Technical colleges and university labs teach automated driving, but most can only show it on a screen or on a toy-sized car. They want a real driverless delivery vehicle from a catalogue: one that carries parcels between buildings on a campus, and at which a small group can map the site, set routes and watch the sensors' data. The students work standing at the vehicle itself, with a screen, keyboard and mouse. Between lessons it does a delivery round among people on foot, so anyone beside or behind it must be able to stop it by hand, and it must not drive with its load room open. Teachers service it with ordinary hand tools, and push it by hand when it is dead. It goes through building doors and up access ramps.

| Need | Target or limit |
|---|---|
| Yearly volume | 100 |
| Payload | 150 kg; a box of 750 x 600 x 400 mm goes in from either side |
| Size, wheels straight | 2,000 long, 1,000 wide, 1,800 mm high at most |
| Mass, empty | 300 kg at most |
| Speed in service | 10 km/h |
| Slopes, laden | 5 degrees for good; 10 degrees on ramps up to 30 m, and parked there |
| Turning circle between walls | 5.5 m at most |
| Emergency stop from 10 km/h, laden | within 2.5 m, also down 10 degrees |
| Speed humps | 60 mm high |
| Supply and run time | 48 V; 4 hours, driving half of the time |
| Weather | chassis electrics IP44; 0 to 40 °C; the students' workplace is used in the dry |
| Workplace | surface 850 to 1,100 mm high; 19 inch screen |
| People leaning or kicking | 500 N |
| Works cost | 18,000 euros at most |

# The design

**What the campus asks of it**

1. *Design mass.* I size everything for 300 kg plus 150 kg: 450 kg, or 4,414 N, about 1,100 N a wheel. With 1.5 % rolling resistance, 5 degrees takes 4,414 x (0.087 + 0.015) = 450 N, and 10 degrees takes 830 N. On 480 mm tyres that is 108 and 200 N m at the driven wheels.

**Where the students stand**

2. *A desk cut into the rear.* A desk hung behind a full-length body would bring the vehicle to about 2.0 m, right at the limit. One in a side door would block loading. So the roof and rear wall stop 265 mm short of the tail, between the side panels, leaving a desk at 955 mm with the monitor let into the wall above it. The computer sits under the desk, behind a hatch.

3. *Load room in the middle.* Two bulkheads stand 866 mm apart, with a top-hinged door on each side. From the door's keeper to the latch under the open door there is about 470 mm. A magnet on each door's latch cam works a switch on the keeper only when the door is both shut and locked, and the drive needs both.

**Frame and body**

4. *Welded tube.* Two 40 x 40 x 2 rails run the length, 430 mm apart, and a cradle between the axles holds the 21 kg battery low. With 3,630 N sprung, spread over 850 mm and doubled for bumps, each rail sees 386 N m. At a rivet nut hole that is 386,000 / 3,130 = 123 MPa, in S235. A folded sheet chassis would need far more bends, and welding as well.

5. *Skins without press tools.* At 100 a year, the cost aim rules out steel pressings. Roof, doors, desk and skirts are laser-cut, and bent or rolled where they aren't flat. Only the side panels need a rounded rim, so they are vacuum-formed in 3 mm ABS. One tool makes both sides, as the panel is symmetrical. ABS grows 0.00009 x 620 x 40 = 2.2 mm from its middle fixing to the outermost; the outer screws therefore slide 3 mm each way.

**Driving and holding on the ramp**

6. *One motor and a differential.* Two hub motors would each have to give 100 N m directly, with two controllers and two large holding brakes. One 1.5 kW motor, 10 N m rated and 20 peak, drives through 31:81 and 17:78, or 12:1. At 94 % it gives 113 N m rated and 225 peak. At 10 km/h it turns at 1,325 rpm, inside its 1,430 rpm of full torque. The differential is rated at 250 N m.

7. *A brake on the motor's tail.* Parking on 10 degrees takes 4,414 x 0.174 x 0.24 = 184 N m. A 16 N m spring brake would give 16 x 12 = 192 N m, only 4 % in hand, which is too little above people on a ramp. One of 20 N m is no larger and gives 20 x 12 = 240 N m: 30 % in hand, and within the differential's 250. Nose down in the wet, though, the rear tyres give way first: with a grip of 0.5 and the centre of mass at 0.6 m they hold 0.5 x (2,170 - 770 x 0.6 / 0.85) = 813 N against a pull of 770, only 6 % in hand. Nose up they hold about 1,360 N. So on a ramp it is to be parked nose up, and chocked if a stop leaves it nose down. On its round nobody is there to do that, and the front discs let go in about a minute. So the front wheels need a holding brake that works without current, which isn't in the model yet. A latching lever lifts the motor's brake for pushing; steering by hand then, against the worm gear, is to be tested; if it locks, it needs a release.

8. *Cast gear case.* Two A356 halves are sand-cast with 2 degrees of draft and 5 mm walls, then milled on the faces that seat. Milling them from solid would turn most of two large blocks into chips. The half shafts are 42CrMo4. Twice the wheel load at 62.5 mm, plus 0.3 of the standing load sideways at the tyre's radius, makes 217 N m at the wheel bearing. Just inboard, where the shaft thins to 23 mm, 202 N m are left: 169 MPa.

**Steering and suspension**

9. *Steered front wheels.* Skid steering would scrub tyres and floors. Inward-pointing steering arms give 34 degrees inside and 25 outside for 48 mm of rack travel. Turning a standing wheel takes about 0.7 x 1,104 N x 0.083 m = 64 N m. At full lock, with the slant of the tie rods, the levers are 43 and 107 mm, so the rack needs 2,100 N and the pinion, at 18 mm radius, 38 N m. The worm gear motor gives 18 N m rated and 45 peak: enough, but standing turns must be short.

10. *Rigid axles.* Independent suspension would need wishbones at every wheel and jointed half shafts. Here each axle has two arms that meet in one M20 ball under the battery, a lateral rod, and two coil-over dampers. The coils give 26 N/mm, and foam aids add 60 N/mm under load, so 150 kg sinks the body by 368 / 86 = 4 mm. The front beam, 40 x 40 x 3, sees about 65 MPa at twice the wheel load.

**Stopping among people**

11. *Two independent brakes.* All four wheels have hydraulic discs. When the stop loop opens or power fails, an accumulator puts 55 bar on the front ones: 2 x 0.27 x 2,920 N x 77 mm gives about 121 N m each, or 1,010 N at the ground. The parking brake adds only what the rear tyres can grip, as they lighten and slide before its 240 N m are reached. Down 10 degrees in the wet, with a grip of 0.5 and the laden centre of mass taken at 0.6 m, they carry 2,170 - 1,550 x 0.6 / 0.85 = 1,080 N and hold 540. Together that is 1,550 N. With 45 bar it would be about 1,415 N, and the stop would take 2.9 m.

12. *Three stop buttons and a contact strip.* The buttons sit on both sides and the rear, 530 and 383 mm up. ISO 13850 advises at least 600, so they must move up on to the body. The strip covers the front bumper, and is 60 mm deep ahead of it. It trips after 8 mm and gives 45 more. Near anything, probes and radar hold the vehicle to 1 km/h, from which it needs about 30 mm on the level. Down 10 degrees in the wet it needs 22 mm plus 20 of delay, so 42 of the 45: too close while grip and delay are guesses, so the strip must be deeper or the approach slower.

**Power and leads**

13. A 48 V, 40 Ah battery slides out to the right. The control box hangs under the rails behind it, below a deck hatch. Leads leave through slit inserts, so a harness goes in with its plugs on. The motor's leads and the brake hoses hang in loops that follow the axles. One fan blows in through a filter at the front, the air passes over the bulkheads, and a second draws it out under the computer.

**Making**

- Frame, axle beams and body frame: sawn tube and laser-cut lugs, welded in jigs, then powder coated; bores that must align are finished after welding.
- Doors, trays and bulkheads: laser and brake, with bend radii equal to the thickness.
- Gears and layshaft: 16MnCr5, hobbed, case-hardened and ground.
- Hubs, stub axles and shafts: turned.
- Bought: motors, differential, brakes, dampers, wheels, battery, computer, sensors, latches and gas springs.

**Assembly and service**

- Fit the dampers, slide in the battery, hang the trays, plug in the harness, and close the glands and lid.
- Build both axles aside, then hang them on their balls, lateral rods and dampers.
- Fit skirts, bumper, deck and rear hatch.
- Build the body aside with its doors, and bolt it down with eight M8 screws.
- Fit filter and wheels, calibrate, and test every stop.
- In service, the filter cover pulls off from below, and a door can be set or changed with its side panel on.

**Check against the brief**

- Payload and box: met for a load spread over the deck; 866 mm between bulkheads, 662 between lashing rings, about 470 high.
- Size: met; 1,742 x 898 x 1,599 mm over strip, stop buttons and lidar. At full lock the front tyres swing out past the body.
- Mass: estimated at 220 to 250 kg; to be weighed.
- Speed: met, 10 km/h at 1,325 of 1,430 rpm.
- Slopes: 10 degrees met on torque, 200 of 225 N m. 5 degrees isn't shown: 108 of 113 rests on a guessed rolling resistance, which must be measured, or the motor be stronger. Heating to be tested. Parking: met on torque, 184 of 240 N m at the mass limit; to be tested too. Nose down on a wet ramp the rear tyres' grip leaves only 6 % in hand, which is too little without a chock, and stays open.
- Turning circle: met, 4.7 m at the bumper's corner.
- Stopping: down 10 degrees in the wet, (1,550 - 770) / 450 = 1.7 m/s2 takes 2.2 m, plus about 0.2 m of delay, so 2.4 m. That is too near 2.5 to count as met; to be tested, as it rests on the friction of the pads and on the rear tyres' grip. Larger front pistons would give it room. How straight it stays while they slide is to be tested too.
- Humps: met; the rear drop post, the lowest sprung point, keeps about 70 mm with the rear fully down.
- Supply and run time: 48 V met; 4 h x 430 W = 1,720 of 1,920 Wh; to be tested, and an ageing battery will eat that reserve, so it must be larger, or be replaced at 90 % of its capacity.
- IP44: sealed units and glands chosen for it; to be tested. Heat: the side panels have room to grow; the computer's cooling at 40 °C is to be tested.
- Workplace: met, 955 mm and 19 inches.
- 500 N: the body's header sees 118 MPa; the skins are to be tested.
- Cost: not costed; parts and hours must be priced against the 18,000 euros before release. Flat sheet, one panel tool for both sides and a single drive motor serve it.

A trade-off I accept: the latches are opened by key, so someone must meet the delivery. Still open: the tyres pass the frame closely at full lock and bump; the least gap must be worked out, and the first vehicle must confirm it.

Open too: the rear has probes but no contact strip, so in reverse it could run into someone. The motor controller is therefore set to take a reverse command only while the hand-held remote's key is held, and at 1 km/h at most. Whoever holds the key must watch the rear, and on its round the vehicle can't back out of a dead end alone. A rear strip must be added, or the buyer asked whether a round without reversing will do.

design.py (build123d, millimetres) builds the pieces and their assembly, and ends with product, the parts list, where each made piece names the folder of its shop programs. Its other words: bodies: what moves as one, the first standing still; joins: how the copies of a body hold; joints: a tree, each at 0 in the pose drawn; stops: copies that meet at the end of a range; loops: pins that close a linkage; couples: gears, screws, belts and cables; rolls: how it runs on the floor; springs: their two ends; cables: drawn only; order: each copy with the way it comes from, and how far; show: about six seconds of the product at work; along: threaded on before the wire is fixed; bends: pressed aside as the other moves; carries: the load of its use; yearly: how many are made in a year; spec: the ratings, loads, sizes and flows of such a product; drives: what moves each axis; tools: tool points with their payload; unit: two parts of one bought reducer or screw. Part 1 of 6:

FILE: design.py
"""Autonomous delivery vehicle, teaching version. x is to its right, y forward; the desk is at the rear."""

from contextlib import contextmanager
from functools import cache
from math import acos, atan2, cos, degrees, hypot, pi, radians, sin, sqrt, tan

from build123d import *


# ---- The vehicle as a whole
HALF_W, HALF_L = 410, 750
AXLE_Y, WHEEL_X = 425, 350  # half the wheelbase, half the track
TYRE_D, TYRE_W = 480, 130  # 130/70-12, as it stands
AXLE_Z = TYRE_D / 2
SKIRT_Z, DECK_Z, DESK_Z, TOP_Z = 320, 580, 955, 1295
CORNER_R = 20  # upright corners of skirt and body
EDGE_BREAK = 0.3  # on the cut edges that a hand meets, where a piece is too large to tumble
SIDES = (1, -1)  # right and left, or front and rear

# ---- Wheels
BEAD_R, LIP_R, RIM_W = 152.5, 167, 89  # 12 x 3.5 rim
SPOKES, TREAD_BLOCKS = 6, 40
HUB_FACE, RIM_PAD, SPOKE_FACE = 370, 18, 50
STUD_PCD, SPIGOT_D = 100, 58  # wheel seat 4 x 100 for M10 studs
STUD_L, STUD_HOLE, NUT_SEAT, NUT_CONE = 40, 11, 17, 4.5  # knurled studs are pressed into the hub; the nuts seat in 60 degree cones

# ---- Skirts
SKIRT_T = 1.5
ARCH_R, ARCH_Z = 282, 270
SKIRT_RAIL_Y = (-330, -110, 110, 330)  # screws of the middle skirt
SKIRT_LEG_Y, SKIRT_END_X = (480, 660), (-300, 0, 300)  # screws of the end skirts
HATCH_W, HATCH_TOP, HATCH_LATCH_Z = 232, 500, 455
SIDE_STOP_Z, REAR_STOP_Z, STOP_HOLE = 530, 383, 22.3  # IEC 60947-5-1 panel hole
PANEL_Z, PANEL_X, PANEL_HOLE = 503, (-75, -25, 25, 75), 22.3  # charge socket, key switch, power button, service socket
GAUGE_Z, GAUGE_SIZE = 448, (46, 22)
STOP_BRACKET, STOP_BRACKET_END = (66, 30), -40  # a channel from the drop post backs the skirt round the rear stop: 82 MPa under a kick of 500 N
BOOT_D, BOOT_SQUEEZE, BOOT_Z = 26, 0.5, (5.5, 60)  # the neck of the boots behind the stops and the horn, and its squeeze under the clip; their ends, from the skirt's face
BACK_BOX, BACK_BOX_Z, BACK_BOX_T, BACK_FLANGE, BACK_STUDS = (188, 88, 50), 478, 2, (232, 112), (218, 60)  # over the backs of the fittings and the gauge
CHARGE_LEADS = ((-4.5, 5), (3, 7))  # pilot and charge lead: place behind the socket and diameter
PROBE_X, PROBE_Z, PROBE_D = (-330, -130, 130, 330), 445, 19  # ultrasonic probes
RADAR_Z, RADAR_HOLES = 465, 110
HORN_X, HORN_Z = -100, 385
BUMPER_D, BUMPER_Y, BUMPER_Z, BUMPER_X, BUMPER_R = 25, 880, 345, 390, 60
BUMPER_ARM_T, BUMPER_BOLT_Y = 6, (630, 680)
# The contact strip trips after 8 and gives 45 more. Near anything, probes and radar hold the vehicle to 1 km/h, from which it stops in about 30 on the level, and in 42 down 10 degrees in the wet.
STRIP_DEPTH, STRIP_SIDE, STRIP_H = 60, 15, 30  # ahead of the bar, beside its legs, and its height

# ---- Body skin
SKIN_X = 380  # where the side panels meet the roof
SHOULDER_R, RIM_BAND, RIM_PROUD, PANEL_T = 295, 42, 4, 3
PANEL_DRAFT = 3
SKIN_STEP, SKIN_T = 3, 2  # roof, desk and hatch lie this far inside the side panels
ROOF_Z, END_FACE = TOP_Z - SKIN_STEP, HALF_L - SKIN_STEP
WALL_Y = -485  # face of the monitor wall
DESK_LIP, GLUE_LINE = 15, 0.1
DOOR_W, DOOR_Z, DOOR_PIVOT_Z, DOOR_T, DOOR_GAP, DOOR_FLANGE = 936, 620, 1230, 1.5, 3, 10
DOOR_X = HALF_W - RIM_PROUD
DOOR_LATCH_Z, REAR_LATCH_Z = 680, 893
PULL_Y, PULL_L = 155, 110  # the finger lip ahead of each door's latch
REAR_FACE, REAR_PIVOT_Z = END_FACE + SKIRT_T, DECK_Z + 5
LAMP_X, LAMP_Z, LAMP_SIZE, LAMP_H, LAMP_BEZEL, LAMP_CELLS = 310, 768, (82, 26), 9, 4, (4, 17)  # its cells: number and pitch
MONITOR_W, MONITOR_H, MONITOR_Z, MONITOR_BACK = 450, 290, 1138, (410, 230)
HOOD_FOOT, HOOD_TOP, HOOD_Z, HOOD_T = (400, 460), 125, 1410, 2.5
VISOR_W, VISOR_Z, VISOR_Y, VISOR_T = 740, (1200, 1255), 745, 1.5
VISOR_LIP, CAMERA_PORT_Z = 40, 1208  # its underside, and the grommet of the camera's lead
MAST_D, MAST_NECK, MAST_Z, MAST_BORE = 62, 40, 1453, 18
MAST_FOOT_PCD, HOOD_PCD, FORK_PCD = 44, 51, 31
FORK_T, FORK_W, FORK_L, FORK_BOLT_Z, FORK_BOLT_Y = 3, 72, 60, 1477, 14
LIDAR_D, LIDAR_Z, LIDAR_BASE, LIDAR_WINDOW, LIDAR_CAP, LIDAR_PCD = 100, 1501, 26, 67, 5, 48
ANTENNA_Y, AERIAL_X = 380, 200  # the satellite antenna, and the router's aerial beside it
# A lead goes through the bare hole with its plug on, and a slit grommet then closes round it. By name: hole, sheet, bores (place, diameter)
LEAD_PORT, MAST_PORT, DECK_PORT = 20, 24, 30
GROMMETS = {"Grommet 18": (MAST_BORE, FORK_T, ((0, 6),)), "Grommet 20": (LEAD_PORT, 2, ((0, 5),)), "Twin grommet 20": (LEAD_PORT, 2, CHARGE_LEADS),
            "Grommet 24": (MAST_PORT, 3, ((0, MAST_BORE),)), "Grommet 30": (DECK_PORT, 2, ((0, 24),))}
KEYBOARD_AT, MOUSE_AT = (-45, -572), (273, -620)

# ---- Lids: hinges, latches and gas springs
KNUCKLE_D, LEAF_T, DOOR_LEAF_T = 7, 1.5, 2
DOOR_HINGE_L, DOOR_HINGE_Y = 900, (-390, -320, -110, 110, 320, 390)
HINGE_LEVEL, HINGE_CRANK = 0.5, 14.5  # a door's fixed leaf runs in under the side panel's edge, and steps up to the header's underside
HATCH_HINGE_L, HATCH_HINGE_Y, HATCH_LEAF, HATCH_SCREWS = 200, (-35, 35), 20, ((-75, -19.5), (75, -19.5))
REAR_HINGE_L, REAR_HINGE_X = 680, (-240, -100, 100, 240)
LATCHES = {"door": (124, 28, 0, 43, 34), "rear": (72, 38, 0, 28.5, 47), "battery": (26, 76, 22, 16.5, 28)}  # width, height; the cam: off the middle, behind the face, reach
CAM_T, CAM_W, CAM_RAMP, RAMP_TURN = 5, 26, (2.5, 9), 30  # the ramp's depth and angle; it runs in from the corner that leads
STOP_BAR, STRUT_LUG_T, LATCH_RAIL, LATCH_NECK, KEEPER = 15, 3, (40, 20), 18, (90, 30, 4)
SEAL_T, HATCH_SEAL_T, HINGE_SEAL = 6, 3, (10, 12)  # squeezed by a third; the soft strips at the hinge by a fifth
# A magnet on each door's cam works a switch on the keeper, only when the door is both shut and locked. The switch stands upright, so that its reed points at the magnet
DOOR_SWITCH, DOOR_SWITCH_Z, DOOR_SWITCH_HOLES, SWITCH_PORT, MAGNET, MAGNET_R = (28, 18, 7), 629, 16, (345, -50), (12, 5), 28
DOOR_OPEN, STRUT_Y, STRUT_Z, STRUT_DROP, STRUT_IN, STRUT_EYE = 85, 440, 972, 86, 22, 10
DOOR_RIB_Z, STRUT_LUG_W, REAR_RIB_L, REAR_RIB_Z, CORD_Y = (636, 1204), 32, 690, 855, -690
STRUT_L, STRUT_STROKE = 265, 100
STRUT_EAR = STRUT_Y + STRUT_EYE / 2 + 1  # a washer lies between eye and lug
DOOR_RIB_Y = STRUT_EAR - STRUT_LUG_W - STOP_BAR / 2

# ---- Cargo room
BULKHEAD_T, BULKHEAD_X, BULKHEAD_Y, BULKHEAD_Z = 1.5, 360, 433, (584, 1185)  # the cooling air passes over their tops
BULKHEAD_SCREW_Z, BULKHEAD_RIB_Z = (650, 780, 910, 1170), (600, 820, 1175)
LASHING_Y = (-380, 380)

# ---- Chassis frame
TUBE, TUBE_T, AXLE_T = 40, 2, 3
FLAT_W, FLAT_H = 50, 25  # outer rails and body sills
DECK_T = 2
FRAME_TOP = DECK_Z - DECK_T
FRAME_Z, FRAME_UNDER = FRAME_TOP - TUBE / 2, FRAME_TOP - TUBE
RAIL_X = 215
CRADLE_X, CRADLE_Y, CRADLE_TOP = 165, 150, 323  # its posts stand inboard of what the steered tyres sweep
END_Y = HALF_L - SKIRT_T - TUBE / 2
OUTER_X, OUTER_Z = HALF_W - SKIRT_T - FLAT_W / 2, FRAME_TOP - FLAT_H / 2
BODY_BOLT_Y, DECK_SCREW_Y = (-690, -215, 215, 690), (-430, 0, 430)
NUT_HOLE, BIG_NUT_HOLE, VENT_D = 7, 11, 4  # for M5 and M8 rivet nuts; in tubes that are welded shut
ACCESS, CRUSH_D = {5: 9.5, 8: 15}, 12  # holes that pass a screw's head; the sleeve that keeps a tube from being squeezed
HATCH_PIVOT_Z = CRADLE_TOP - 3  # the knuckle lies under the battery's way
BUMPER_ARM_X = RAIL_X - TUBE / 2 - BUMPER_ARM_T / 2
GUARD_D, GUARD_X, GUARD_END = 12, -180, HALF_L - 20  # the tube that takes the contact strip's lead in behind the skirt
BATTERY = (500, 220, 150)
BATTERY_TRAY_T, SKID_H, SKID_Y, BATTERY_SCREW_X = 2, 5, 75, 268
SKID_END, SKID_W, SKID_CHAMFER = BATTERY_SCREW_X + 10, (20, 30), (6, 2)  # the front skid is the narrow one
GUIDE_L, GUIDE_W, GUIDE_T, GUIDE_PLAY = 140, 8, 4, 0.5
TRAY_WINDOWS = ((-180, 140), (0, 140), (180, 140))  # between the skids, so that the battery tray drains: place and length
TRAY_T, TRAY_W, TRAY_L, TRAY_Z, TRAY_SCREW_Y, BOX_LIP = 3, 340, 170, 440, 60, 22
CONTROLLER_Y, BOX_Y, ACTUATOR_Y = -580, -279, 285
UNIT_HOLES = (180, 80)  # motor controller and brake actuator
BOARD, BOARD_AT, BOARD_HOLES, STANDOFF_H = (120, 150), (-100, 0), (110, 100), 12
PLUGS = {1: [(x, y) for x in range(-42, 44, 17) for y in (52, 66)], -1: [(x, -65) for x in range(-49, 50, 14)]}  # on the board, for the leads to the front and to the rear
SUPPLY_AT, COIL_AT = (51, 34), (51, -28)
CONVERTER_AT, CONTACTOR_AT, FUSE_AT, SWITCHGEAR_HOLES = ((10, 41), (10, -41)), (110, -41), (110, 41), 50
SIGNAL_GLAND_X, POWER_GLAND_X, SIGNAL_LEADS = (-128, -72), (10, 110), {1: 6, -1: 4}  # in both long walls of the control box; the leads in one gland at the front and at the rear
INSERT_SQUEEZE = 0.3  # all round a gland's insert as it is pushed in; the further squeeze of the cap nut isn't drawn
INSERTS = {6: (5, 16, 120), 4: (5, 12, 135), 2: (7, 8, 0)}  # by their number of leads: the leads' diameter, their circle, and the angle of the first
GLAND_D, GLAND_BORE, INSERT_Z, SLIT = 32, 25, (12, 26), 0.2
GLAND_WASHER_T, BOX_PORT_Z, LID_SCREW_X, LID_GAP = 1.5, 503, (-140, 0, 140), 2
CLAMP_AT, CLAMP_SCREWS, CLAMP_H, MOTOR_LEADS = (-80, 75), 56, 30, ((-15, 8), (-5, 8), (5, 8), (15, 5))  # the clamp of the motor's leads on its tray; their places and diameters
BRIDGE_X, BRIDGE_SIZE = -96, (64, 20, 14)  # the straps that the forward leads are tied to
DECK_HATCH, DECK_HATCH_Y, DECK_HATCH_SCREWS = (460, 262), 288, 180  # over the control box, and over the brake fluid
DECK_PORTS = (-100, -470), (300, 690)
FAN_AT, FAN_HOLES, FAN_T, LOUVRE_T = (0, 620), 105, 25, 10  # the front fan blows in through the filter; a second, under the computer, draws its warm air out through a louvre
FILTER_W, FILTER_BASE_T, MAT_T = 124, 3, 10

# ---- Suspension
APEX_Y, ARM_ANGLE, ARM, ARM_START, ARM_BOLTS = 50, 30, 30, 90, (105, 145)
APEX_BLOCK, APEX_BOLTS, APEX_PLATE_T, APEX_LUG_T = (42, 135), (54, 123), 4, 8  # measured from the ball
APEX_D, APEX_BLOCK_W, APEX_THREAD, APEX_LUG_R = 20, 60, 39, 26  # full braking bends the rod end's stud with 60 MPa
APEX_BOLT_SPAN = 40  # a bolt at each corner of the block keeps it from swinging between its plates
DAMPER_X, EYE_OFF, EYE_W, LUG_T, LUG_W, LUG_TIP = 210, 21, 20, 5, 34, 16
FORK_PLAY, LEAD_IN = 0.3, (1, 15)  # forks are welded over a gauge, masked inside, and drawn shut by their bolts; depth and angle of the bevel on their tips
EYE_LOW, EYE_HIGH = AXLE_Z + TUBE / 2 + EYE_OFF, FRAME_UNDER - EYE_OFF
# Empty, the body rides on the coils of 26 N/mm. Under load the spring aids add 60 N/mm each, and it leans 9 degrees per g: 1.6 degrees across a slope of 10.
BUMP, DROOP, ROLL = 45, 15, 4  # from the empty stance
SPRING_D, SPRING_WIRE, SPRING_COILS, SPRING_SEAT, SPRING_PRELOAD = 58, 7.5, 9.5, 38, 17
SPRING_L = EYE_HIGH - EYE_LOW - 2 * SPRING_SEAT
LATERAL_L, BOSS_L = 240, 22
FRONT_DROP, REAR_DROP_X, REAR_LATERAL_Z = (110, 525), 175, 160
ROD_ENDS = {10: (14, 10.5, 28, 19.05, 48, 29), 12: (16, 12, 32, 22.23, 54, 33), 20: (25, 18, 50, 34.92, 78, 47)}  # ISO 12240-4 K: ball width, eye width, eye, ball, length, thread

# ---- Front axle and steering
KINGPIN_X, KINGPIN_D, KINGPIN_L, KINGPIN_WASHER = 275, 16, 100, 5  # the washer spans the thread's undercut
YOKE_T, YOKE_W, YOKE_TIP, BEAM_X, PLATE_BEND = 8, 50, 19, 228, 15  # the last: inside radius of the 8 mm plates
KNUCKLE, SHIM_T = (40, 56, 77), 0.5
BUSH_D, BUSH_L, BUSH_FLANGE = 22, 16, 3
PLATE_X, PLATE_T, STUB_BOLTS = 295, 8, 18
STEER_ARM, STEER_ARM_TOP = (30, 105), 40  # ball inboard of and behind the kingpin; the arm's face over the axle
KNUCKLE_WEB = 75  # the plate's depth under the axle, where the steering arm twists it
RACK_D, RACK_FLAT, RACK_END, RACK_TRAVEL = 25, 10, 135, 48  # the flat is at the tips of the teeth; the end is the tie rod's ball
RACK_MODULE, RACK_GAPS, PINION_TEETH = 2, 10, 18  # the teeth run on for a pitch beyond each stop
RACK_TEETH_L = 2 * round((RACK_GAPS + 1) * pi * RACK_MODULE)
BALL_SPACER = (14, 3)
RACK_Y, TIE_Z = AXLE_Y - STEER_ARM[1], AXLE_Z + STEER_ARM_TOP + BALL_SPACER[1] + ROD_ENDS[10][0] / 2
PINION_OFF = RACK_FLAT - RACK_MODULE + RACK_MODULE * PINION_TEETH / 2
PINION_FACE, PINION_NECK, PINION_SHANK, PINION_KEY_L, PINION_POCKET = 22, 3, (18, 55), 45, 43  # the key bears 51 MPa at peak torque
RACK_SHELF_T = 6
HOUSING_X, HOUSING_Y, HOUSING_Z = 34, (-36, 55), (AXLE_Z + TUBE / 2 + RACK_SHELF_T - TIE_Z, 20)  # from the rack's axis
HOUSING_BOLTS = [(x, y) for x in (-25, 25) for y in (-26, 47)]
NECK_D, NECK_X, RACK_BUSH = 38, 44, (30, 20)
CLEVIS_D, CLEVIS_L, CLEVIS_SOCKET, CLEVIS_WEB, CLEVIS_ROOT, CLEVIS_FLATS = 36, 55, 6, 19, 27, 26  # measured from its stop face, which meets the neck flat on 197 mm2: 13 MPa at peak torque
CLEVIS_X, CLEVIS_GAP = NECK_X + RACK_TRAVEL, ROD_ENDS[10][0] + 0.1
PAD_D, PAD_T, PAD_THREAD = 13.9, 8, 19
BELLOWS_D, BELLOWS_FOLDS, CUFF_L, CUFF_T, CUFF_GRIP = 60, 7, 9, 2, 0.6  # the cuffs are stretched over their seats, and clipped
PINION_TURN = round(360 * RACK_TRAVEL / (pi * RACK_MODULE * PINION_TEETH), 1)  # the wheels then stand at 34 and 25 degrees

# ---- Hubs and brakes
HUB_X, DISC_X, DISC_D, DISC_T, DISC_PCD, DISC_BORE = (326, 382), 328, 180, 3.8, 66, 54
HUB_FLANGE, PISTON_D = 12, 26
PISTON_R = (DISC_D - PISTON_D) / 2  # the whole piston bears on the disc
CALIPER_BOLTS, BANJO_R = (PISTON_R - 1, 30), PISTON_R + 21
HOSE_Y, HOSE_BIGHT_X = AXLE_Y + 55, 110  # a front hose hangs from the main rail close to the kingpin, clear of the steered tyre; its bight points inboard
SHAFT_END, RELIEF = 406, (13, 4)  # an M16 end, and its thread relief

# ---- Rear axle
CASE_X = -36  # the split of the gear case
STAGE_1, STAGE_2 = (1.25, 31, 81), (2, 17, 78)
LAY_OFF = STAGE_2[0] * (STAGE_2[1] + STAGE_2[2]) / 2
MOTOR_OFF = LAY_OFF + STAGE_1[0] * (STAGE_1[1] + STAGE_1[2]) / 2
STAGE_1_X, STAGE_2_X = (-28, -12), (8, 28)  # the wheels' faces, from the split
LAY_HUB_D, LAY_HUB_END, LAY_KEY_Z = 36, -2, -15
PINION_W, PINION_HUB_D = 18, 32
BACKLASH, END_FLOAT = 0.12, 0.15  # the float is at each bearing
CASE_R, CASE_WALL, CASE_DEPTH, CASE_FLANGE, CASE_RIM, CASE_DRAFT = (90, 65), 5, 38, 10, 17, 2
CASE_BOSS, CASE_PAD, LAY_SEAT = 56, 48, (31, 43)
AXLE_FLANGE_T, AXLE_BOLTS, TUBE_SPIGOT = 14, (36, 25), (33.6, 6)  # the spigots centre flange and bearing housing in their tube
# Servo frame 130: flange 130 square, four holes on 145, pilot 110 h7 x 5, shaft 22 x 57 with a 6 mm key
MOTOR_FLANGE, MOTOR_PCD, MOTOR_PILOT, PILOT_H, MOTOR_SHAFT_D, MOTOR_SHAFT_L, MOTOR_SHOULDER, MOTOR_KEY_L = (130, 10), 145, 110, 5, 22, 57, 6, 45
MOTOR_PAD, MOTOR_PAD_R, MOTOR_RECESS, MOTOR_PORT, MOTOR_LUG_R, MOTOR_THREAD = 52, 62, PILOT_H + 0.3, 50, 12, 24  # the pinion goes in through the port
RING_BORE, RING_PCD = 80, 98
BEARING_HOUSING_X, RETAINER_PCD = 257, 66
MOTOR_D, MOTOR_L, ROTOR_D, BRAKE_D, BRAKE_L, BRAKE_PCD = 128, 135, 82, 128, 50, 112
BRAKE_PLATE_T, BRAKE_GRIP, RELEASE_AT, RELEASE_L, RELEASE_SWING = 1.5, 43, (72, 0, 25), 62, 30
CASE_BOLT_ANGLES = (100, 152), (18, 80)  # round the axle and round the motor
SHAFT_START, SHAFT_FLATS, FLATS_L = 12, 14, 22
LATERAL_LUG, LATERAL_ROOT, LATERAL_SPACER_L, LATERAL_THREAD = (46, 30, 44), 35, 10, 27  # the lateral rod's lug is cast on the left half of the gear case
CASE_STOCK, DOWEL_D, FILLER = 2, 6, (MOTOR_OFF, -10)

# ---- Body frame
RIB, RIB_T = 25, 1.5
RIB_X = 379.5  # middle of the side frames
POST_Y, CORNER_Y = -WALL_Y - SKIN_T - RIB / 2, END_FACE - SKIN_T - RIB / 2
ROOF_RIB_Z = ROOF_Z - SKIN_T - RIB / 2
HEADER_Z, WAIST_Z, SILL_TOP = ROOF_RIB_Z - RIB, DESK_Z - SKIN_T - RIB / 2, DECK_Z + FLAT_W
HEADER_END, MAST_RIB_Y, LOW_RIB_Z, SKIN_SCREW_X = 550, 55, DECK_Z + FLAT_W / 2, (-330, 0, 330)
FRONT_RIB_Y, VISOR_STAY_X, WALL_SCREW_X = 440, 250, (-300, 300)
VISOR_RIB_Y, VISOR_RIB_Z, VESA, VESA_T, MAST_PLATE_T = 510, HEADER_Z - RIB, 100, 3, 3
FIXING_Y, SILL_FIXING_Z = 620, DECK_Z + 11  # bonded nuts of the side panels
SILL_FIXING_Y = [k * FIXING_Y / 2 for k in (-2, -1, 1, 2)]
FLOAT_HOLE, FLOAT_ACCESS, FLOAT_SHOULDER, FLOAT_WASHER = 13, 17, (7, 2), (16, 1.2)  # only a panel's middle fixing is tight; the others slide 3 each way, and 40 K asks 2.2
CLEAT_Y, CLEAT_T, CLEAT_GRIP, CLEAT_PLAY = (-400, 0, 400), 6, 9, (0.3, 3)  # forks that hook a panel's top over the header: how far they reach down it; their play across it and above it
SHELF_AT, SHELF, SHELF_FEET, BUFFER_H = (0, -600), (560, 200), (500, 160), 20
COMPUTER_AT, ROUTER_AT, INS_AT, TERMINAL_X = (-80, 0), (150, 45), (150, -45), 250
COMPUTER_HOLES, SMALL_HOLES = (220, 120), 80


# ======== Features that many pieces share

X, Y, Z = Vector(1, 0, 0), Vector(0, 1, 0), Vector(0, 0, 1)
FOOT = (Align.CENTER, Align.CENTER, Align.MIN)
CUT = Mode.SUBTRACT
PITCH = {3: 0.5, 4: 0.7, 5: 0.8, 6: 1, 8: 1.25, 10: 1.5, 12: 1.75, 16: 2, 20: 1.5}
FINE = {20: "x1.5"}
MOUTH = 0.6
CLEAR = {3: 3.4, 4: 4.5, 5: 5.5, 6: 6.6, 8: 9, 10: 11}
CORE = {3: 2.5, 4: 3.3, 5: 4.2, 6: 5, 8: 6.8, 10: 8.5, 12: 10.2, 16: 14, 20: 18.5}
CLINCH = {4: (5.4, 7.9), 5: (6.4, 8.7)}  # hole and body of self-clinching nuts


def on(origin, z=Z, x=None):
    """A place whose z axis points along z."""
    z = Vector(z).normalized()
    return Plane(origin=origin, z_dir=z, x_dir=x if x is not None else (Y if abs(z.X) > 0.9 else X - z * z.X)).location


def polar(r, angle):
    return r * cos(radians(angle)), r * sin(radians(angle))


def ring(pcd, count, start=45):
    return [polar(pcd / 2, start + 360 * k / count) for k in range(count)]


def corners(length, width, at=(0, 0)):
    return [(at[0] + a * length / 2, at[1] + b * width / 2) for a in SIDES for b in SIDES]


def pair(length, at=(0, 0)):
    return [(at[0] + a * length / 2, at[1]) for a in SIDES]


def block(x, y, z, mode=Mode.ADD):
    add(Solid.make_box(abs(x[1] - x[0]), abs(y[1] - y[0]), abs(z[1] - z[0]), Plane((min(x), min(y), min(z)))), mode=mode)


def rod(d, start, way, length, mode=Mode.ADD):
    add(Solid.make_cylinder(d / 2, length, Plane(on(start, way))), mode=mode)


def holes(d, points, way=Z, reach=200):
    """Through holes: reach is how far they run to each side of their points."""
    add([Solid.make_cylinder(d / 2, 2 * reach, Plane(on(Vector(p) - way * reach, way))) for p in points], mode=CUT)


def tapped(d, points, way, depth):
    """Blind threads from the points along way, with the core hole three pitches deeper and the drill's point."""
    floor, r = depth + 3 * PITCH[d], CORE[d] / 2
    hole = lathe([(0, 0), (d / 2, 0), (d / 2, depth), (r, depth), (r, floor), (0, floor + 0.6 * r)])
    add([on(p, way) * hole for p in points], mode=CUT)


def mouths(d, points, way, size=MOUTH):
    """Lead-in chamfers of bores that run from the points along way."""
    add([on(p, way) * lathe([(0, 0), (d / 2 + size, 0), (d / 2 - size, 2 * size), (0, 2 * size)]) for p in points], mode=CUT)


def outline(points, plane=Plane.XY):
    """A polygon as a face; a third number rounds its corner."""
    turns = []
    for k, p in enumerate(points):
        here = Vector(p[:2])
        a, b = ((Vector(q[:2]) - here).normalized() for q in (points[k - 1], points[(k + 1) % len(points)]))
        r, half = sum(p[2:]), acos(max(a.dot(b), -1)) / 2
        turns.append((here + a * r / tan(half), here + (a + b).normalized() * (r / sin(half) - r), here + b * r / tan(half)) if r else (here,))
    edges = [Edge.make_three_point_arc(*turn) for turn in turns if len(turn) == 3]
    edges += [Edge.make_line(a[-1], b[0]) for a, b in zip(turns, turns[1:] + turns[:1]) if (a[-1] - b[0]).length > 1e-6]
    face = Face(Wire(edges))
    return plane * (face if face.normal_at().Z > 0 else -face)


def lathe(profile):
    """A turned shape from its half section (r, z); a third number chamfers that corner."""
    points = []
    for k, p in enumerate(profile):
        here = Vector(p[:2])
        beside = (profile[k - 1], profile[(k + 1) % len(profile)]) if len(p) > 2 else ()
        points += [tuple(here + (Vector(q[:2]) - here).normalized() * p[2])[:2] for q in beside] or [p]
    return Solid.revolve(outline(points, Plane.XZ), 360, Axis.Z)


def sleeve(bore, d, z0, z1):
    return lathe([(bore / 2, z0), (d / 2, z0), (d / 2, z1), (bore / 2, z1)])


def flange(middle, out, width, t, r, angle=90, leg=0, up=Z, shape=None):
    """Bends a flange on to a sheet. middle: the middle of the edge, on the face that it folds toward (up); r: the inside radius;
    leg: its flat length, or shape: its outline. Gives the flange's inner face as a plane whose y runs away from the bend."""
    middle, out, up = Vector(middle), Vector(out), Vector(up)
    along = out.cross(up)
    axis = Axis(middle + up * r, along)
    edge = Face(Wire.make_polygon([middle + along * a * width / 2 - up * b * t for a, b in ((1, 0), (1, 1), (-1, 1), (-1, 0))]))
    c, s = cos(radians(angle)), sin(radians(angle))
    plane = Plane(middle + out * r * s + up * r * (1 - c), x_dir=along, z_dir=up * c - out * s)
    flat = outline(shape or [(-width / 2, 0), (width / 2, 0), (width / 2, leg), (-width / 2, leg)], plane)
    add([Solid.revolve(edge, angle, axis), Solid.extrude(flat, plane.z_dir * -t)])
    return plane


def break_edges(sheet, size):
    """Chamfers the outline of a sheet piece on both faces, on through its bends; the short steps of its corner reliefs stay square. Size 0 leaves it as cut."""
    faces = sheet.faces().sort_by(SortBy.AREA)
    skin, rim = list(faces[-2:]), []
    for face in skin:
        for edge in face.outer_wire().edges():
            other, middle = next(f for f in faces if f != face and edge in f.edges()), edge.position_at(0.5)
            if other.normal_at(middle).dot(face.normal_at(middle)) < 0.5:
                rim.append(edge)
            elif other not in skin:
                skin.append(other)
    if size:
        chamfer([edge for edge in rim if edge.length > 6], size)


def tube(length, w=TUBE, h=TUBE, t=TUBE_T, upright=(), across=()):
    """Rectangular tube along x. Holes (d, x, offset, wall) run upright (z) or across (y): wall 0 is both walls, 1 or -1 the one on that side."""
    with BuildPart() as part:
        with BuildSketch(Plane.YZ):
            RectangleRounded(w, h, 1.5 * t)
            RectangleRounded(w - 2 * t, h - 2 * t, 0.5 * t, mode=CUT)
        extrude(amount=length / 2, both=True)
        drilled = [(d, (x, off, wall * h / 2), Z, wall) for d, x, off, wall in upright] + [(d, (x, wall * w / 2, off), Y, wall) for d, x, off, wall in across]
        for d, point, way, wall in drilled:
            holes(d, [point], way, 2 * t if wall else w + h)
            if d in (NUT_HOLE, BIG_NUT_HOLE):  # countersunk for a rivet nut's head
                add(on(point, way * wall) * lathe([(0, 0), (d / 2 + 0.5, 0), (d / 2 - 0.5, -1), (0, -1)]), mode=CUT)
    return part.part


def rib(length, **drilled):
    return tube(length, RIB, RIB, RIB_T, **drilled)


def teeth(module, count):
    """The outline of an involute spur gear, 20 degrees, with a tooth on +x."""
    pitch_r = module * count / 2
    base, tip, root = pitch_r * cos(radians(20)), pitch_r + module, pitch_r - 1.25 * module
    involute = lambda r: tan(acos(base / r)) - acos(base / r)
    half = lambda r: degrees((pi * module / 2 - BACKLASH) / (2 * pitch_r) + involute(pitch_r) - involute(max(r, base)))
    start = max(base, root)
    edges = []
    for k in range(count):
        mid = 360 * k / count
        flank = lambda side: [polar(r, mid + side * half(r)) for r in (start, (start + tip) / 2, tip)]
        rise, fall = flank(-1), flank(1)[::-1]
        edges += [Edge.make_three_point_arc(*rise), Edge.make_line(rise[-1], fall[0]), Edge.make_three_point_arc(*fall)]
        gap = [fall[-1], polar(root, mid + half(start)), polar(root, mid + 360 / count - half(start)), polar(start, mid + 360 / count - half(start))]
        gap = gap if start > root else gap[1:3]
        edges += [Edge.make_line(a, b) for a, b in zip(gap, gap[1:])]
    return Face(Wire(edges))


def keyway(bore, width, depth):
    """DIN 6885 keyway through a hub, on +x."""
    block((0, bore / 2 + depth), (-width / 2, width / 2), (-500, 500), CUT)


def key_seat(shaft_d, width, length, depth, z):
    """DIN 6885 seat for a key with round ends, on +x."""
    with BuildSketch(Plane.YZ.offset(shaft_d / 2 - depth)) as seat:
        with Locations((0, z)):
            SlotOverall(length, width, rotation=90)
    extrude(seat.sketch, amount=2 * depth, mode=CUT)


def bevel(edge, inward, depth, angle, metal=Z):
    """A ramp in a plate's face z = 0: so deep at the point edge, and running out along inward. metal: the side on which the plate lies."""
    section = Plane(edge, x_dir=inward, z_dir=Vector(inward).cross(metal))
    extrude(outline([(0, 0), (depth / tan(radians(angle)), 0), (0, depth)], section), amount=200, both=True, mode=CUT)


# ======== Skin


def side_shape(inset):
    """The side panel as a solid, inset from its outer face: x along the vehicle, y up from the deck, z outward from the open edge."""
    height, depth, below = TOP_Z - DECK_Z, HALF_W - SKIN_X, 80

    def edge(by, bottom, low_r):
        return outline([(-HALF_L + by, bottom, low_r), (HALF_L - by, bottom, low_r), (HALF_L - by, height - by, SHOULDER_R - by), (-HALF_L + by, height - by, SHOULDER_R - by)])

    with BuildPart() as shape:
        extrude(edge(inset, inset - below, 40 - inset), amount=depth - inset, taper=PANEL_DRAFT)
        fillet(shape.faces().sort_by(Axis.Z)[-1].edges(), CORNER_R - inset)
        band = RIM_BAND - inset * tan(radians(15))  # the field inside the raised rim, with sides at 30 degrees
        extrude(Plane.XY.offset(depth - inset) * edge(band, band - 20, 30 + RIM_BAND - band), amount=-RIM_PROUD, taper=60, mode=CUT)
        fillet(shape.faces().filter_by(Plane.XY).sort_by(Axis.Z)[-2].edges(), 6 + inset)
        fillet(shape.faces().sort_by(Axis.Z)[-1].inner_wires()[0].edges(), 9 - inset)
    return shape.part


def door_opening():
    x, low, high = DOOR_W / 2 + DOOR_GAP, DOOR_Z - DOOR_GAP - DECK_Z, DOOR_PIVOT_Z + 2 + DOOR_GAP - DECK_Z
    return outline([(-x, low, 4), (x, low, 4), (x, high, 4), (-x, high, 4)])


@cache
def make_side_panel():
    with BuildPart() as panel:
        add(side_shape(0))
        add(side_shape(PANEL_T), mode=CUT)
        split(bisect_by=Plane.XZ.offset(-0.3), keep=Keep.BOTTOM)
        extrude(door_opening(), amount=HALF_W - SKIN_X, mode=CUT)
    return panel.part


@cache
def make_wing_liner():
    """Closes the side panel beside the desk: x along the vehicle from the shoulder's centre, y up."""
    with BuildPart() as liner:
        with BuildSketch():
            add(outline([(-SHOULDER_R, DESK_Z - TOP_Z + SHOULDER_R - 1), (20, DESK_Z - TOP_Z + SHOULDER_R - 1), (20, SHOULDER_R), (-SHOULDER_R, SHOULDER_R, SHOULDER_R)]))
            with Locations((WALL_Y + HALF_L - SHOULDER_R - 0.5, 0)):
                Rectangle(60, 4 * SHOULDER_R, align=(Align.MIN, Align.CENTER), mode=CUT)
        extrude(amount=SKIN_T)
    return liner.part


@cache
def make_panel_cleat():
    """Cemented into the side panel's upper corner; the origin is on the header's top, in its middle"""
    slot, above = RIB / 2 + CLEAT_PLAY[0], CLEAT_PLAY[1]
    outer, heel, inner = HALF_W - PANEL_T - GLUE_LINE - RIB_X, 6, -slot - 10
    under_flange = lambda x: TOP_Z - PANEL_T - GLUE_LINE - HEADER_Z - RIB / 2 - (RIB_X + x - SKIN_X) * tan(radians(PANEL_DRAFT))
    prong = [(slot, above, 1), (slot, 2 - CLEAT_GRIP), (slot + 2, -CLEAT_GRIP)]
    with BuildPart() as cleat:
        extrude(outline([*prong, (outer, -CLEAT_GRIP), (outer, under_flange(outer), CORNER_R - PANEL_T - GLUE_LINE), (heel, under_flange(heel)), (heel, above + 11, 2),
                         (inner, above + 11, 4), (inner, -CLEAT_GRIP, 2), *[(-p[0], *p[1:]) for p in prong[::-1]]]), amount=CLEAT_T / 2, both=True)
    return cleat.part


def on_shoulder(z):
    """A place on the outside of the roof's front curve, at a height over the floor, in the roof's coordinates."""
    r = SHOULDER_R - SKIN_STEP
    return Pos(0, HALF_L - SHOULDER_R, -r) * Rot(-degrees(acos((z - TOP_Z + SHOULDER_R) / r)), 0, 0) * Pos(0, 0, r)


def stay_slot(grown=0):
    """The room of a slot for a visor stay, in the middle of the roof."""
    rim = outline([(*corners(16 + 2 * grown, 34 + 2 * grown)[k], 4 + grown) for k in (0, 1, 3, 2)], Plane.XY.offset(-6))
    return on_shoulder(VISOR_RIB_Z) * Solid.extrude(rim, Z * 12)


@cache
def make_roof(broken=EDGE_BREAK):
    """Roof and front in one rolled sheet; the origin is on its top, under the mast."""
    r, width = SHOULDER_R - SKIN_STEP - SKIN_T, 2 * SKIN_X - 1
    with BuildPart() as roof:
        block((-width / 2, width / 2), (WALL_Y, HALF_L - SHOULDER_R), (-SKIN_T, 0))
        flange((0, HALF_L - SHOULDER_R, -SKIN_T), Y, width, SKIN_T, r, leg=TOP_Z - SHOULDER_R - DECK_Z - 0.5, up=-Z)
        holes(CLEAR[5], [(x, y, 0) for x in SKIN_SCREW_X for y in (-POST_Y, FRONT_RIB_Y)] + ring(MAST_FOOT_PCD, 4), Z, 5)
        holes(30, [(0, 0, 0)], Z, 5)
        holes(12.5, [(x, ANTENNA_Y, 0) for x in (0, AERIAL_X)], Z, 5)
        holes(CLEAR[5], [(x, END_FACE, z - ROOF_Z) for x in SKIN_SCREW_X for z in (WAIST_Z, LOW_RIB_Z)], Y, 5)
        holes(16.5, [(s * LAMP_X, END_FACE, LAMP_Z - ROOF_Z) for s in SIDES], Y, 5)  # headlamps
        add([Pos(s * VISOR_STAY_X, 0, 0) * stay_slot() for s in SIDES], mode=CUT)
        add(on_shoulder(CAMERA_PORT_Z) * Pos(0, 0, -6) * Solid.make_cylinder(LEAD_PORT / 2, 12), mode=CUT)
        break_edges(roof, broken)
    return roof.part


@cache
def make_desk(broken=EDGE_BREAK):
    """Desk, its lip and the monitor wall; the origin is on the desk, in the wall's face."""
    width, r, depth = 2 * (SKIN_X - SKIN_T) - 0.5, SKIN_T, END_FACE + WALL_Y
    with BuildPart() as desk:
        block((-width / 2, width / 2), (-depth + r + SKIN_T, -r), (-SKIN_T, 0))
        flange((0, -r, 0), Y, width, SKIN_T, r, leg=ROOF_Z - SKIN_T - DESK_Z - r - 0.3)
        flange((0, -depth + r + SKIN_T, -SKIN_T), -Y, width, SKIN_T, r, leg=DESK_LIP - r - SKIN_T, up=-Z)
        with BuildSketch(Plane.XZ):
            with Locations((0, MONITOR_Z - DESK_Z)):
                RectangleRounded(MONITOR_BACK[0] + 2, MONITOR_BACK[1] + 2, 4)
        extrude(amount=5, both=True, mode=CUT)
        holes(CLEAR[5], [(x, -CORNER_Y - WALL_Y, 0) for x in SKIN_SCREW_X], Z, 5)
        holes(CLEAR[5], [(x, 0, ROOF_RIB_Z - DESK_Z) for x in WALL_SCREW_X], Y, 5)
        break_edges(desk, broken)
    return desk.part


def lid(width, height, t, deep, latch, latch_y, side_from=0, side_to=0):
    """A lid with its outer face on z = 0, its hinge along x, its far edge toward -y and a cut-out for its latch; deep gives it flanges at both sides."""
    edge = width / 2 - 2 * t * bool(deep)
    block((-edge, edge), (-height, -KNUCKLE_D / 2 - 0.5), (-t, 0))
    for s in SIDES if deep else ():
        length = height - side_from - side_to
        flange((s * edge, -side_from - length / 2, -t), s * X, length, t, t, leg=deep - 2 * t, up=-Z)
    w, h = LATCHES[latch][:2]
    extrude(outline([(x, y, 2) for x, y in (corners(w - 5.6, h - 5.6, (0, latch_y))[k] for k in (0, 1, 3, 2))]), amount=-t, mode=CUT)


@cache
def make_door(broken=EDGE_BREAK):
    height = DOOR_PIVOT_Z - DOOR_Z - 2 * DOOR_T
    with BuildPart() as door:
        lid(DOOR_W, height, DOOR_T, DOOR_FLANGE, "door", DOOR_LATCH_Z - DOOR_PIVOT_Z, KNUCKLE_D / 2 + 0.5, 1)
        flange((0, -height, -DOOR_T), -Y, DOOR_W - 4 * DOOR_T - 2, DOOR_T, DOOR_T, leg=DOOR_FLANGE - 2 * DOOR_T, up=-Z)
        break_edges(door, broken)
    return door.part


@cache
def make_rear_hatch(broken=EDGE_BREAK):
    with BuildPart() as hatch:
        lid(2 * (SKIN_X - SKIN_T), DESK_Z - DESK_LIP - 2 - REAR_PIVOT_Z, SKIRT_T, 0, "rear", REAR_PIVOT_Z - REAR_LATCH_Z)
        holes(16.5, pair(2 * LAMP_X, (0, REAR_PIVOT_Z - LAMP_Z)))
        break_edges(hatch, broken)
    return hatch.part


@cache
def make_battery_hatch(broken=EDGE_BREAK):
    with BuildPart() as hatch:
        lid(HATCH_W, HATCH_TOP - HATCH_PIVOT_Z, SKIRT_T, 0, "battery", HATCH_PIVOT_Z - HATCH_LATCH_Z)
        holes(CLEAR[4], HATCH_SCREWS)
        break_edges(hatch, broken)
    return hatch.part


def end_skirt():
    """The skirt round one end, as far as the top of the arches; the origin is on its outer face, at its lower edge."""
    height, flat = DECK_Z - 0.5 - SKIRT_Z, HALF_W - CORNER_R
    block((-flat, flat), (-SKIRT_T, 0), (0, height))
    for s in SIDES:
        flange((s * flat, -SKIRT_T, height / 2), s * X, height, SKIRT_T, CORNER_R - SKIRT_T, leg=HALF_L - CORNER_R - AXLE_Y - 0.5, up=-Y)
    holes(2 * ARCH_R, [(0, AXLE_Y - HALF_L, ARCH_Z - SKIRT_Z)], X, 500)
    holes(CLEAR[5], [(0, y - HALF_L, OUTER_Z - SKIRT_Z) for y in SKIRT_LEG_Y], X, 500)
    holes(CLEAR[5], [(x, 0, FRAME_Z - SKIRT_Z) for x in SKIRT_END_X], Y, 5)
    holes(PROBE_D + 0.3, [(x, 0, PROBE_Z - SKIRT_Z) for x in PROBE_X], Y, 5)


@cache
def make_rear_skirt(broken=EDGE_BREAK):
    with BuildPart() as skirt:
        end_skirt()
        holes(PANEL_HOLE, [(x, 0, PANEL_Z - SKIRT_Z) for x in PANEL_X], Y, 5)
        holes(STOP_HOLE, [(0, 0, REAR_STOP_Z - SKIRT_Z)], Y, 5)
        holes(4, [(x, 0, z) for x, z in corners(*BACK_STUDS, (0, BACK_BOX_Z - SKIRT_Z))], Y, 5)  # flush studs
        with BuildSketch(Plane.XZ):
            with Locations((0, GAUGE_Z - SKIRT_Z)):
                RectangleRounded(GAUGE_SIZE[0] - 3.6, GAUGE_SIZE[1] - 3.6, 1)
        extrude(amount=5, both=True, mode=CUT)
        break_edges(skirt, broken)
    return skirt.part


@cache
def make_front_skirt(broken=EDGE_BREAK):
    with BuildPart() as skirt:
        end_skirt()
        holes(CLEAR[5], [(x, 0, RADAR_Z - SKIRT_Z) for x, _ in pair(RADAR_HOLES)], Y, 5)  # radar
        holes(16, [(0, 0, RADAR_Z - SKIRT_Z)], Y, 5)
        holes(PANEL_HOLE, [(HORN_X, 0, HORN_Z - SKIRT_Z)], Y, 5)
        for notch in ((BUMPER_ARM_X - 5, BUMPER_ARM_X + 5), (-BUMPER_ARM_X - 5, GUARD_X + GUARD_D / 2 + 2)):  # for the bumper's arms and the lead guard
            block(notch, (-5, 5), (0, BUMPER_Z + 24 - SKIRT_Z), CUT)
        break_edges(skirt, broken)
    return skirt.part


@cache
def make_side_skirt(broken=EDGE_BREAK):
    """Between the wheels: x along the vehicle, y up from its lower edge, outer face on z = 0."""
    with BuildPart() as skirt:
        with BuildSketch():
            Rectangle(2 * AXLE_Y - 1, DECK_Z - 0.5 - SKIRT_Z, align=(Align.CENTER, Align.MIN))
            with Locations(pair(2 * AXLE_Y, (0, ARCH_Z - SKIRT_Z))):
                Circle(ARCH_R, mode=CUT)
            Rectangle(HATCH_W + 4, 2 * (HATCH_TOP + 2 - SKIRT_Z), mode=CUT)
        extrude(amount=-SKIRT_T)
        holes(CLEAR[5], [(y, OUTER_Z - SKIRT_Z) for y in SKIRT_RAIL_Y])
        holes(STOP_HOLE, [(0, SIDE_STOP_Z - SKIRT_Z)])
        break_edges(skirt, broken)
    return skirt.part


@cache
def make_hood(broken=EDGE_BREAK):
    """The purple hood round the mast, open toward the rear; the origin is on its top."""
    r, drop, flat = HOOD_T, HOOD_Z - ROOF_Z - HOOD_T - 0.5, HOOD_TOP / 2 - 1.5
    with BuildPart() as hood:
        block((-flat, flat), (-flat, flat), (-HOOD_T, 0))
        for out, reach, beside in ((X, *HOOD_FOOT), (-X, *HOOD_FOOT), (Y, *HOOD_FOOT[::-1]), (-Y, *HOOD_FOOT[::-1])):
            run = (reach - HOOD_TOP) / 2
            slope, leg, foot = degrees(atan2(drop, run)), hypot(drop, run) - 1, beside / 2 - 2.4
            shape = [(-flat + 0.5, 0), (flat - 0.5, 0), (foot, leg), (-foot, leg)]
            if out == -Y:
                shape[3:3] = [(foot - 24, leg), (flat - 6, 30, 6), (6 - flat, 30, 6), (24 - foot, leg)]
            flange(out * flat - Z * HOOD_T, out, 2 * flat - 1, HOOD_T, r, slope, up=-Z, shape=shape)
        holes(MAST_NECK + 0.5, [(0, 0, 0)], Z, 5)
        holes(CLEAR[4], ring(HOOD_PCD, 4), Z, 5)
        break_edges(hood, broken)
    return hood.part


@cache
def make_visor(broken=EDGE_BREAK):
    """The purple brow over the front camera; the origin is on its face, in the middle."""
    low, high = VISOR_Z
    middle, r, t = (low + high) / 2, VISOR_T, VISOR_T
    half_w, half_h = VISOR_W / 2 - r - t, (high - low) / 2 - r - t
    to_roof = lambda z: VISOR_Y - r - t - (HALF_L - SHOULDER_R) - sqrt((SHOULDER_R - SKIN_STEP + 0.8) ** 2 - (z - TOP_Z + SHOULDER_R) ** 2)
    with BuildPart() as visor:
        block((-half_w, half_w), (-t, 0), (-half_h, half_h))
        flange((0, -t, half_h), Z, 2 * half_w - 1, t, r, leg=to_roof(high - t), up=-Y)
        flange((0, -t, -half_h), -Z, 2 * half_w - 1, t, r, leg=VISOR_LIP, up=-Y)
        for s in SIDES:
            edge = [(-s * z, to_roof(middle + z)) for z in (half_h - 0.5, 0, 0.5 - half_h)]
            flange((s * half_w, -t, 0), s * X, 2 * half_h - 1, t, r, up=-Y, shape=[(edge[0][0], 0), *edge, (edge[-1][0], 0)])
        holes(CLEAR[5], [(s * VISOR_STAY_X, 0, VISOR_RIB_Z - middle) for s in SIDES], Y, 2)
        holes(18.5, [(0, 0, 0)], Y, 2)  # the camera's lens
        break_edges(visor, broken)
    return visor.part


@cache
def make_mast():
    shoulder, top = HOOD_Z - HOOD_T - ROOF_Z, MAST_Z - ROOF_Z
    with BuildPart() as mast:
        add(lathe([(MAST_BORE / 2, 0, 1), (MAST_D / 2, 0, 0.5), (MAST_D / 2, shoulder, 0.5), (MAST_NECK / 2, shoulder), (MAST_NECK / 2, top, 1), (MAST_BORE / 2, top, 2)]))
        tapped(5, ring(MAST_FOOT_PCD, 4), Z, 13)
        tapped(4, [(*p, shoulder) for p in ring(HOOD_PCD, 4)], -Z, 11)
        tapped(4, [(*p, top) for p in ring(FORK_PCD, 4)], -Z, 11)
    return mast.part


def fork(inside, height, bolt_z, hole, port):
    """A U that stands on z = 0, with two holes in each leg."""
    flat = inside / 2 - FORK_T
    block((-flat, flat), (-FORK_L / 2, FORK_L / 2), (0, FORK_T))
    leg = height - 2 * FORK_T
    for s in SIDES:
        flange((s * flat, 0, FORK_T), s * X, FORK_L, FORK_T, FORK_T, shape=[(-FORK_L / 2, 0), (FORK_L / 2, 0), (FORK_L / 2, leg, 10), (-FORK_L / 2, leg, 10)])
    holes(hole, [(0, s * FORK_BOLT_Y, bolt_z) for s in SIDES], X)
    holes(port, [(0, 0, 0)])


@cache
def make_lower_fork():
    with BuildPart() as part:
        fork(FORK_W - 2 * FORK_T, FORK_BOLT_Z - MAST_Z + 12, FORK_BOLT_Z - MAST_Z, CLINCH[5][0], MAST_BORE)
        holes(CLEAR[4], ring(FORK_PCD, 4))
    return part.part


@cache
def make_upper_fork():
    with BuildPart() as part:
        fork(FORK_W, LIDAR_Z - FORK_BOLT_Z + 12, LIDAR_Z - FORK_BOLT_Z, 6.6, MAST_BORE)  # wide holes, to level the lidar
        holes(CLEAR[4], ring(LIDAR_PCD, 4))
    return part.part


@cache
def make_bumper_bar():
    back = BUMPER_Y - HALF_L - 2
    with BuildPart() as bar:
        with BuildLine() as path:
            FilletPolyline((-BUMPER_X, -back), (-BUMPER_X, 0), (0, 0), radius=BUMPER_R)
        with BuildSketch(Plane(origin=(-BUMPER_X, -back, 0), x_dir=Z, z_dir=Y)):
            Circle(BUMPER_D / 2)
            Circle(BUMPER_D / 2 - 2, mode=CUT)
        sweep(path=path.line)
        mirror(about=Plane.YZ)
        holes(GUARD_D + 0.2, [(GUARD_X, 0, 0)], Y, BUMPER_D)
    return bar.part


@cache
def make_lead_guard():
    """Welded into both walls of the bumper bar"""
    with BuildPart() as guard:
        add(sleeve(GUARD_D - 2 * RIB_T, GUARD_D, GUARD_END - BUMPER_Y, BUMPER_D / 2 - RIB_T))
    return guard.part

@cache
def make_tyre():
    r, w, bead = TYRE_D / 2, TYRE_W / 2, RIM_W / 2
    half = [(BEAD_R, bead - 10), (BEAD_R, bead), (LIP_R + 1, bead), (LIP_R + 6, w - 4, 8), (r - 32, w + 1, 50), (r - 3, w - 5, 18), (r, 14)]
    inner = [(r - 10, 14), (r - 12, w - 12, 12), (r - 34, w - 6, 20), (LIP_R + 3, bead - 8)]
    section = [*half, *[(p[0], -p[1], *p[2:]) for p in half[::-1] + inner[::-1]], *inner]
    with BuildPart() as tyre:
        revolve(outline(section, Plane.XZ), Axis.Z)
        add([sleeve(2 * r - 12, 2 * r + 2, z - 3, z + 3) for z in (-26, 0, 26)], mode=CUT)
        notch = Solid.make_box(14, 4, 32, Plane((r - 7, -2, 0)))
        add([Rot(0, 0, 360 * (k + (z > 0) / 2) / TREAD_BLOCKS) * Pos(0, 0, z) * notch for k in range(TREAD_BLOCKS) for z in (32, -64)], mode=CUT)
    return tyre.part


def blade(points, width):
    """A curved strip through three points."""
    middle = Edge.make_three_point_arc(*points)
    a, b = ([middle.position_at(u) + middle.tangent_at(u).cross(Z) * s * width / 2 for u in (0, 0.5, 1)] for s in SIDES)
    face = Face(Wire([Edge.make_three_point_arc(*a), Edge.make_line(a[2], b[2]), Edge.make_three_point_arc(*b), Edge.make_line(b[0], a[0])]))
    return face if face.normal_at().Z > 0 else -face


def nut_cone(depth):
    return lathe([(0, -depth), (NUT_SEAT / 2 - depth * tan(radians(30)), -depth), (NUT_SEAT / 2, 0), (0, 0)])


@cache
def make_rim():
    """Cast wheel with six swept twin spokes and six thin twin branches; z = 0 is its middle plane."""
    bead, seat, lip = RIM_W / 2, HUB_FACE - WHEEL_X, SPOKE_FACE + 1
    with BuildPart() as rim:
        add(lathe([(LIP_R, lip), (LIP_R, bead), (BEAD_R, bead), (BEAD_R, 26), (138, 16), (138, -6), (BEAD_R, -22), (BEAD_R, -bead), (LIP_R, -bead), (LIP_R, -lip),
                   (LIP_R - 6, -lip), (148, -bead), (148, -24), (134, -8), (134, 18), (148, 28), (148, bead - 4), (LIP_R - 10, lip)]))
        with BuildSketch(Plane.XY.offset(SPOKE_FACE - 16)):
            for k in range(SPOKES):
                at = lambda r, angle: polar(r, angle + 360 * k / SPOKES)
                for width, points in ((12, (at(34, 52), at(92, 17), at(154, 4.5))), (9, (at(34, 16), at(94, 2), at(154, -4))),
                                      (5, (at(98, 15), at(124, 22), at(154, 27))), (5, (at(80, 22), at(116, 29), at(154, 32.5)))):
                    add(blade(points, width))
            Circle(41)
        extrude(amount=16)
        rod(136, (0, 0, seat), Z, RIM_PAD)
        add([Solid.make_cylinder(12, 20, Plane((*p, seat + RIM_PAD))) for p in ring(STUD_PCD, 4)], mode=CUT)
        holes(CLEAR[10], ring(STUD_PCD, 4))
        add([Pos(*p, seat + RIM_PAD) * nut_cone(NUT_CONE + 1) for p in ring(STUD_PCD, 4)], mode=CUT)
        holes(SPIGOT_D, [(0, 0)])
        add(sleeve(SPIGOT_D - 1, SPIGOT_D + 1.6, SPOKE_FACE - 14, SPOKE_FACE - 8.6), mode=CUT)  # the cap snaps in here
        rod(8, (*polar(132, 47), 24), (*polar(-1, 47), 1.2), 26)  # valve
        rod(12, (*polar(136.5, 47), 18.5), (*polar(-1, 47), 1.2), 9)
    return rim.part


@cache
def make_hub_cap():
    with BuildPart() as cap:
        r = SPIGOT_D / 2
        add(lathe([(r - 2, -14), (r - 0.2, -14), (r + 0.5, -9), (r - 0.1, -8.6), (r - 0.1, 0), (r + 3, 0), (r + 1, 8), (r - 7, 13), (0, 14), (0, 12), (r - 8, 11), (r - 2, 4)]))
    return cap.part


# ======== Chassis frame

VENT = [(VENT_D, 0, 0, -1)]  # lets the air out of a tube that is welded shut
SKIRT_SIDE_Y = sorted([*SKIRT_RAIL_Y, *[s * y for y in SKIRT_LEG_Y for s in SIDES]])
DECK_NUT_Y = [*DECK_SCREW_Y, *[e * DECK_HATCH_Y + s * DECK_HATCH_SCREWS / 2 for e in SIDES for s in SIDES]]
TRAY_NUT_Y = [y + s * TRAY_SCREW_Y for y in (CONTROLLER_Y, BOX_Y, ACTUATOR_Y) for s in SIDES]
CASE_BOLTS = [(x + polar(r + CASE_RIM / 2, a)[0], s * polar(r + CASE_RIM / 2, a)[1]) for x, r, angles in zip((0, MOTOR_OFF), CASE_R, CASE_BOLT_ANGLES) for a in angles for s in SIDES]
CASE_BOLTS += [(MOTOR_OFF / 2 + 5, s * (sum(CASE_R) + CASE_RIM + 1) / 2) for s in SIDES]
CASE_DOWELS = [(-CASE_R[0] - CASE_RIM / 2, 0), (MOTOR_OFF + CASE_R[1] + CASE_RIM / 2, 0)]
REAR_BALL_Y = END_Y - TUBE / 2 - BOSS_L - ROD_ENDS[12][0] / 2


def nuts(places, wall, d=NUT_HOLE):
    return [(d, x, 0, wall) for x in places]


def screwed(d, places, wall, offset=0):
    """A screw clamps one wall only, and its head goes in through the other."""
    return [hole for x in places for hole in ((CLEAR[d], x, offset, wall), (ACCESS[d], x, offset, -wall))]


def floating(places, wall, offset=0):
    """Like screwed, but the screw tightens on its shoulder, which has play in the wall."""
    return [hole for x in places for hole in ((FLOAT_HOLE, x, offset, wall), (FLOAT_ACCESS, x, offset, -wall))]


@cache
def make_main_rail():
    return tube(2 * END_Y - TUBE, upright=nuts(DECK_NUT_Y, 1) + nuts(TRAY_NUT_Y, -1), across=[(CRUSH_D + 0.2, y, 0, 0) for y in BUMPER_BOLT_Y])


@cache
def make_crush_sleeve():
    """Plug-welded into the rail, and dressed flush."""
    with BuildPart() as part:
        add(sleeve(CLEAR[8], CRUSH_D, -TUBE / 2, TUBE / 2))
    return part.part
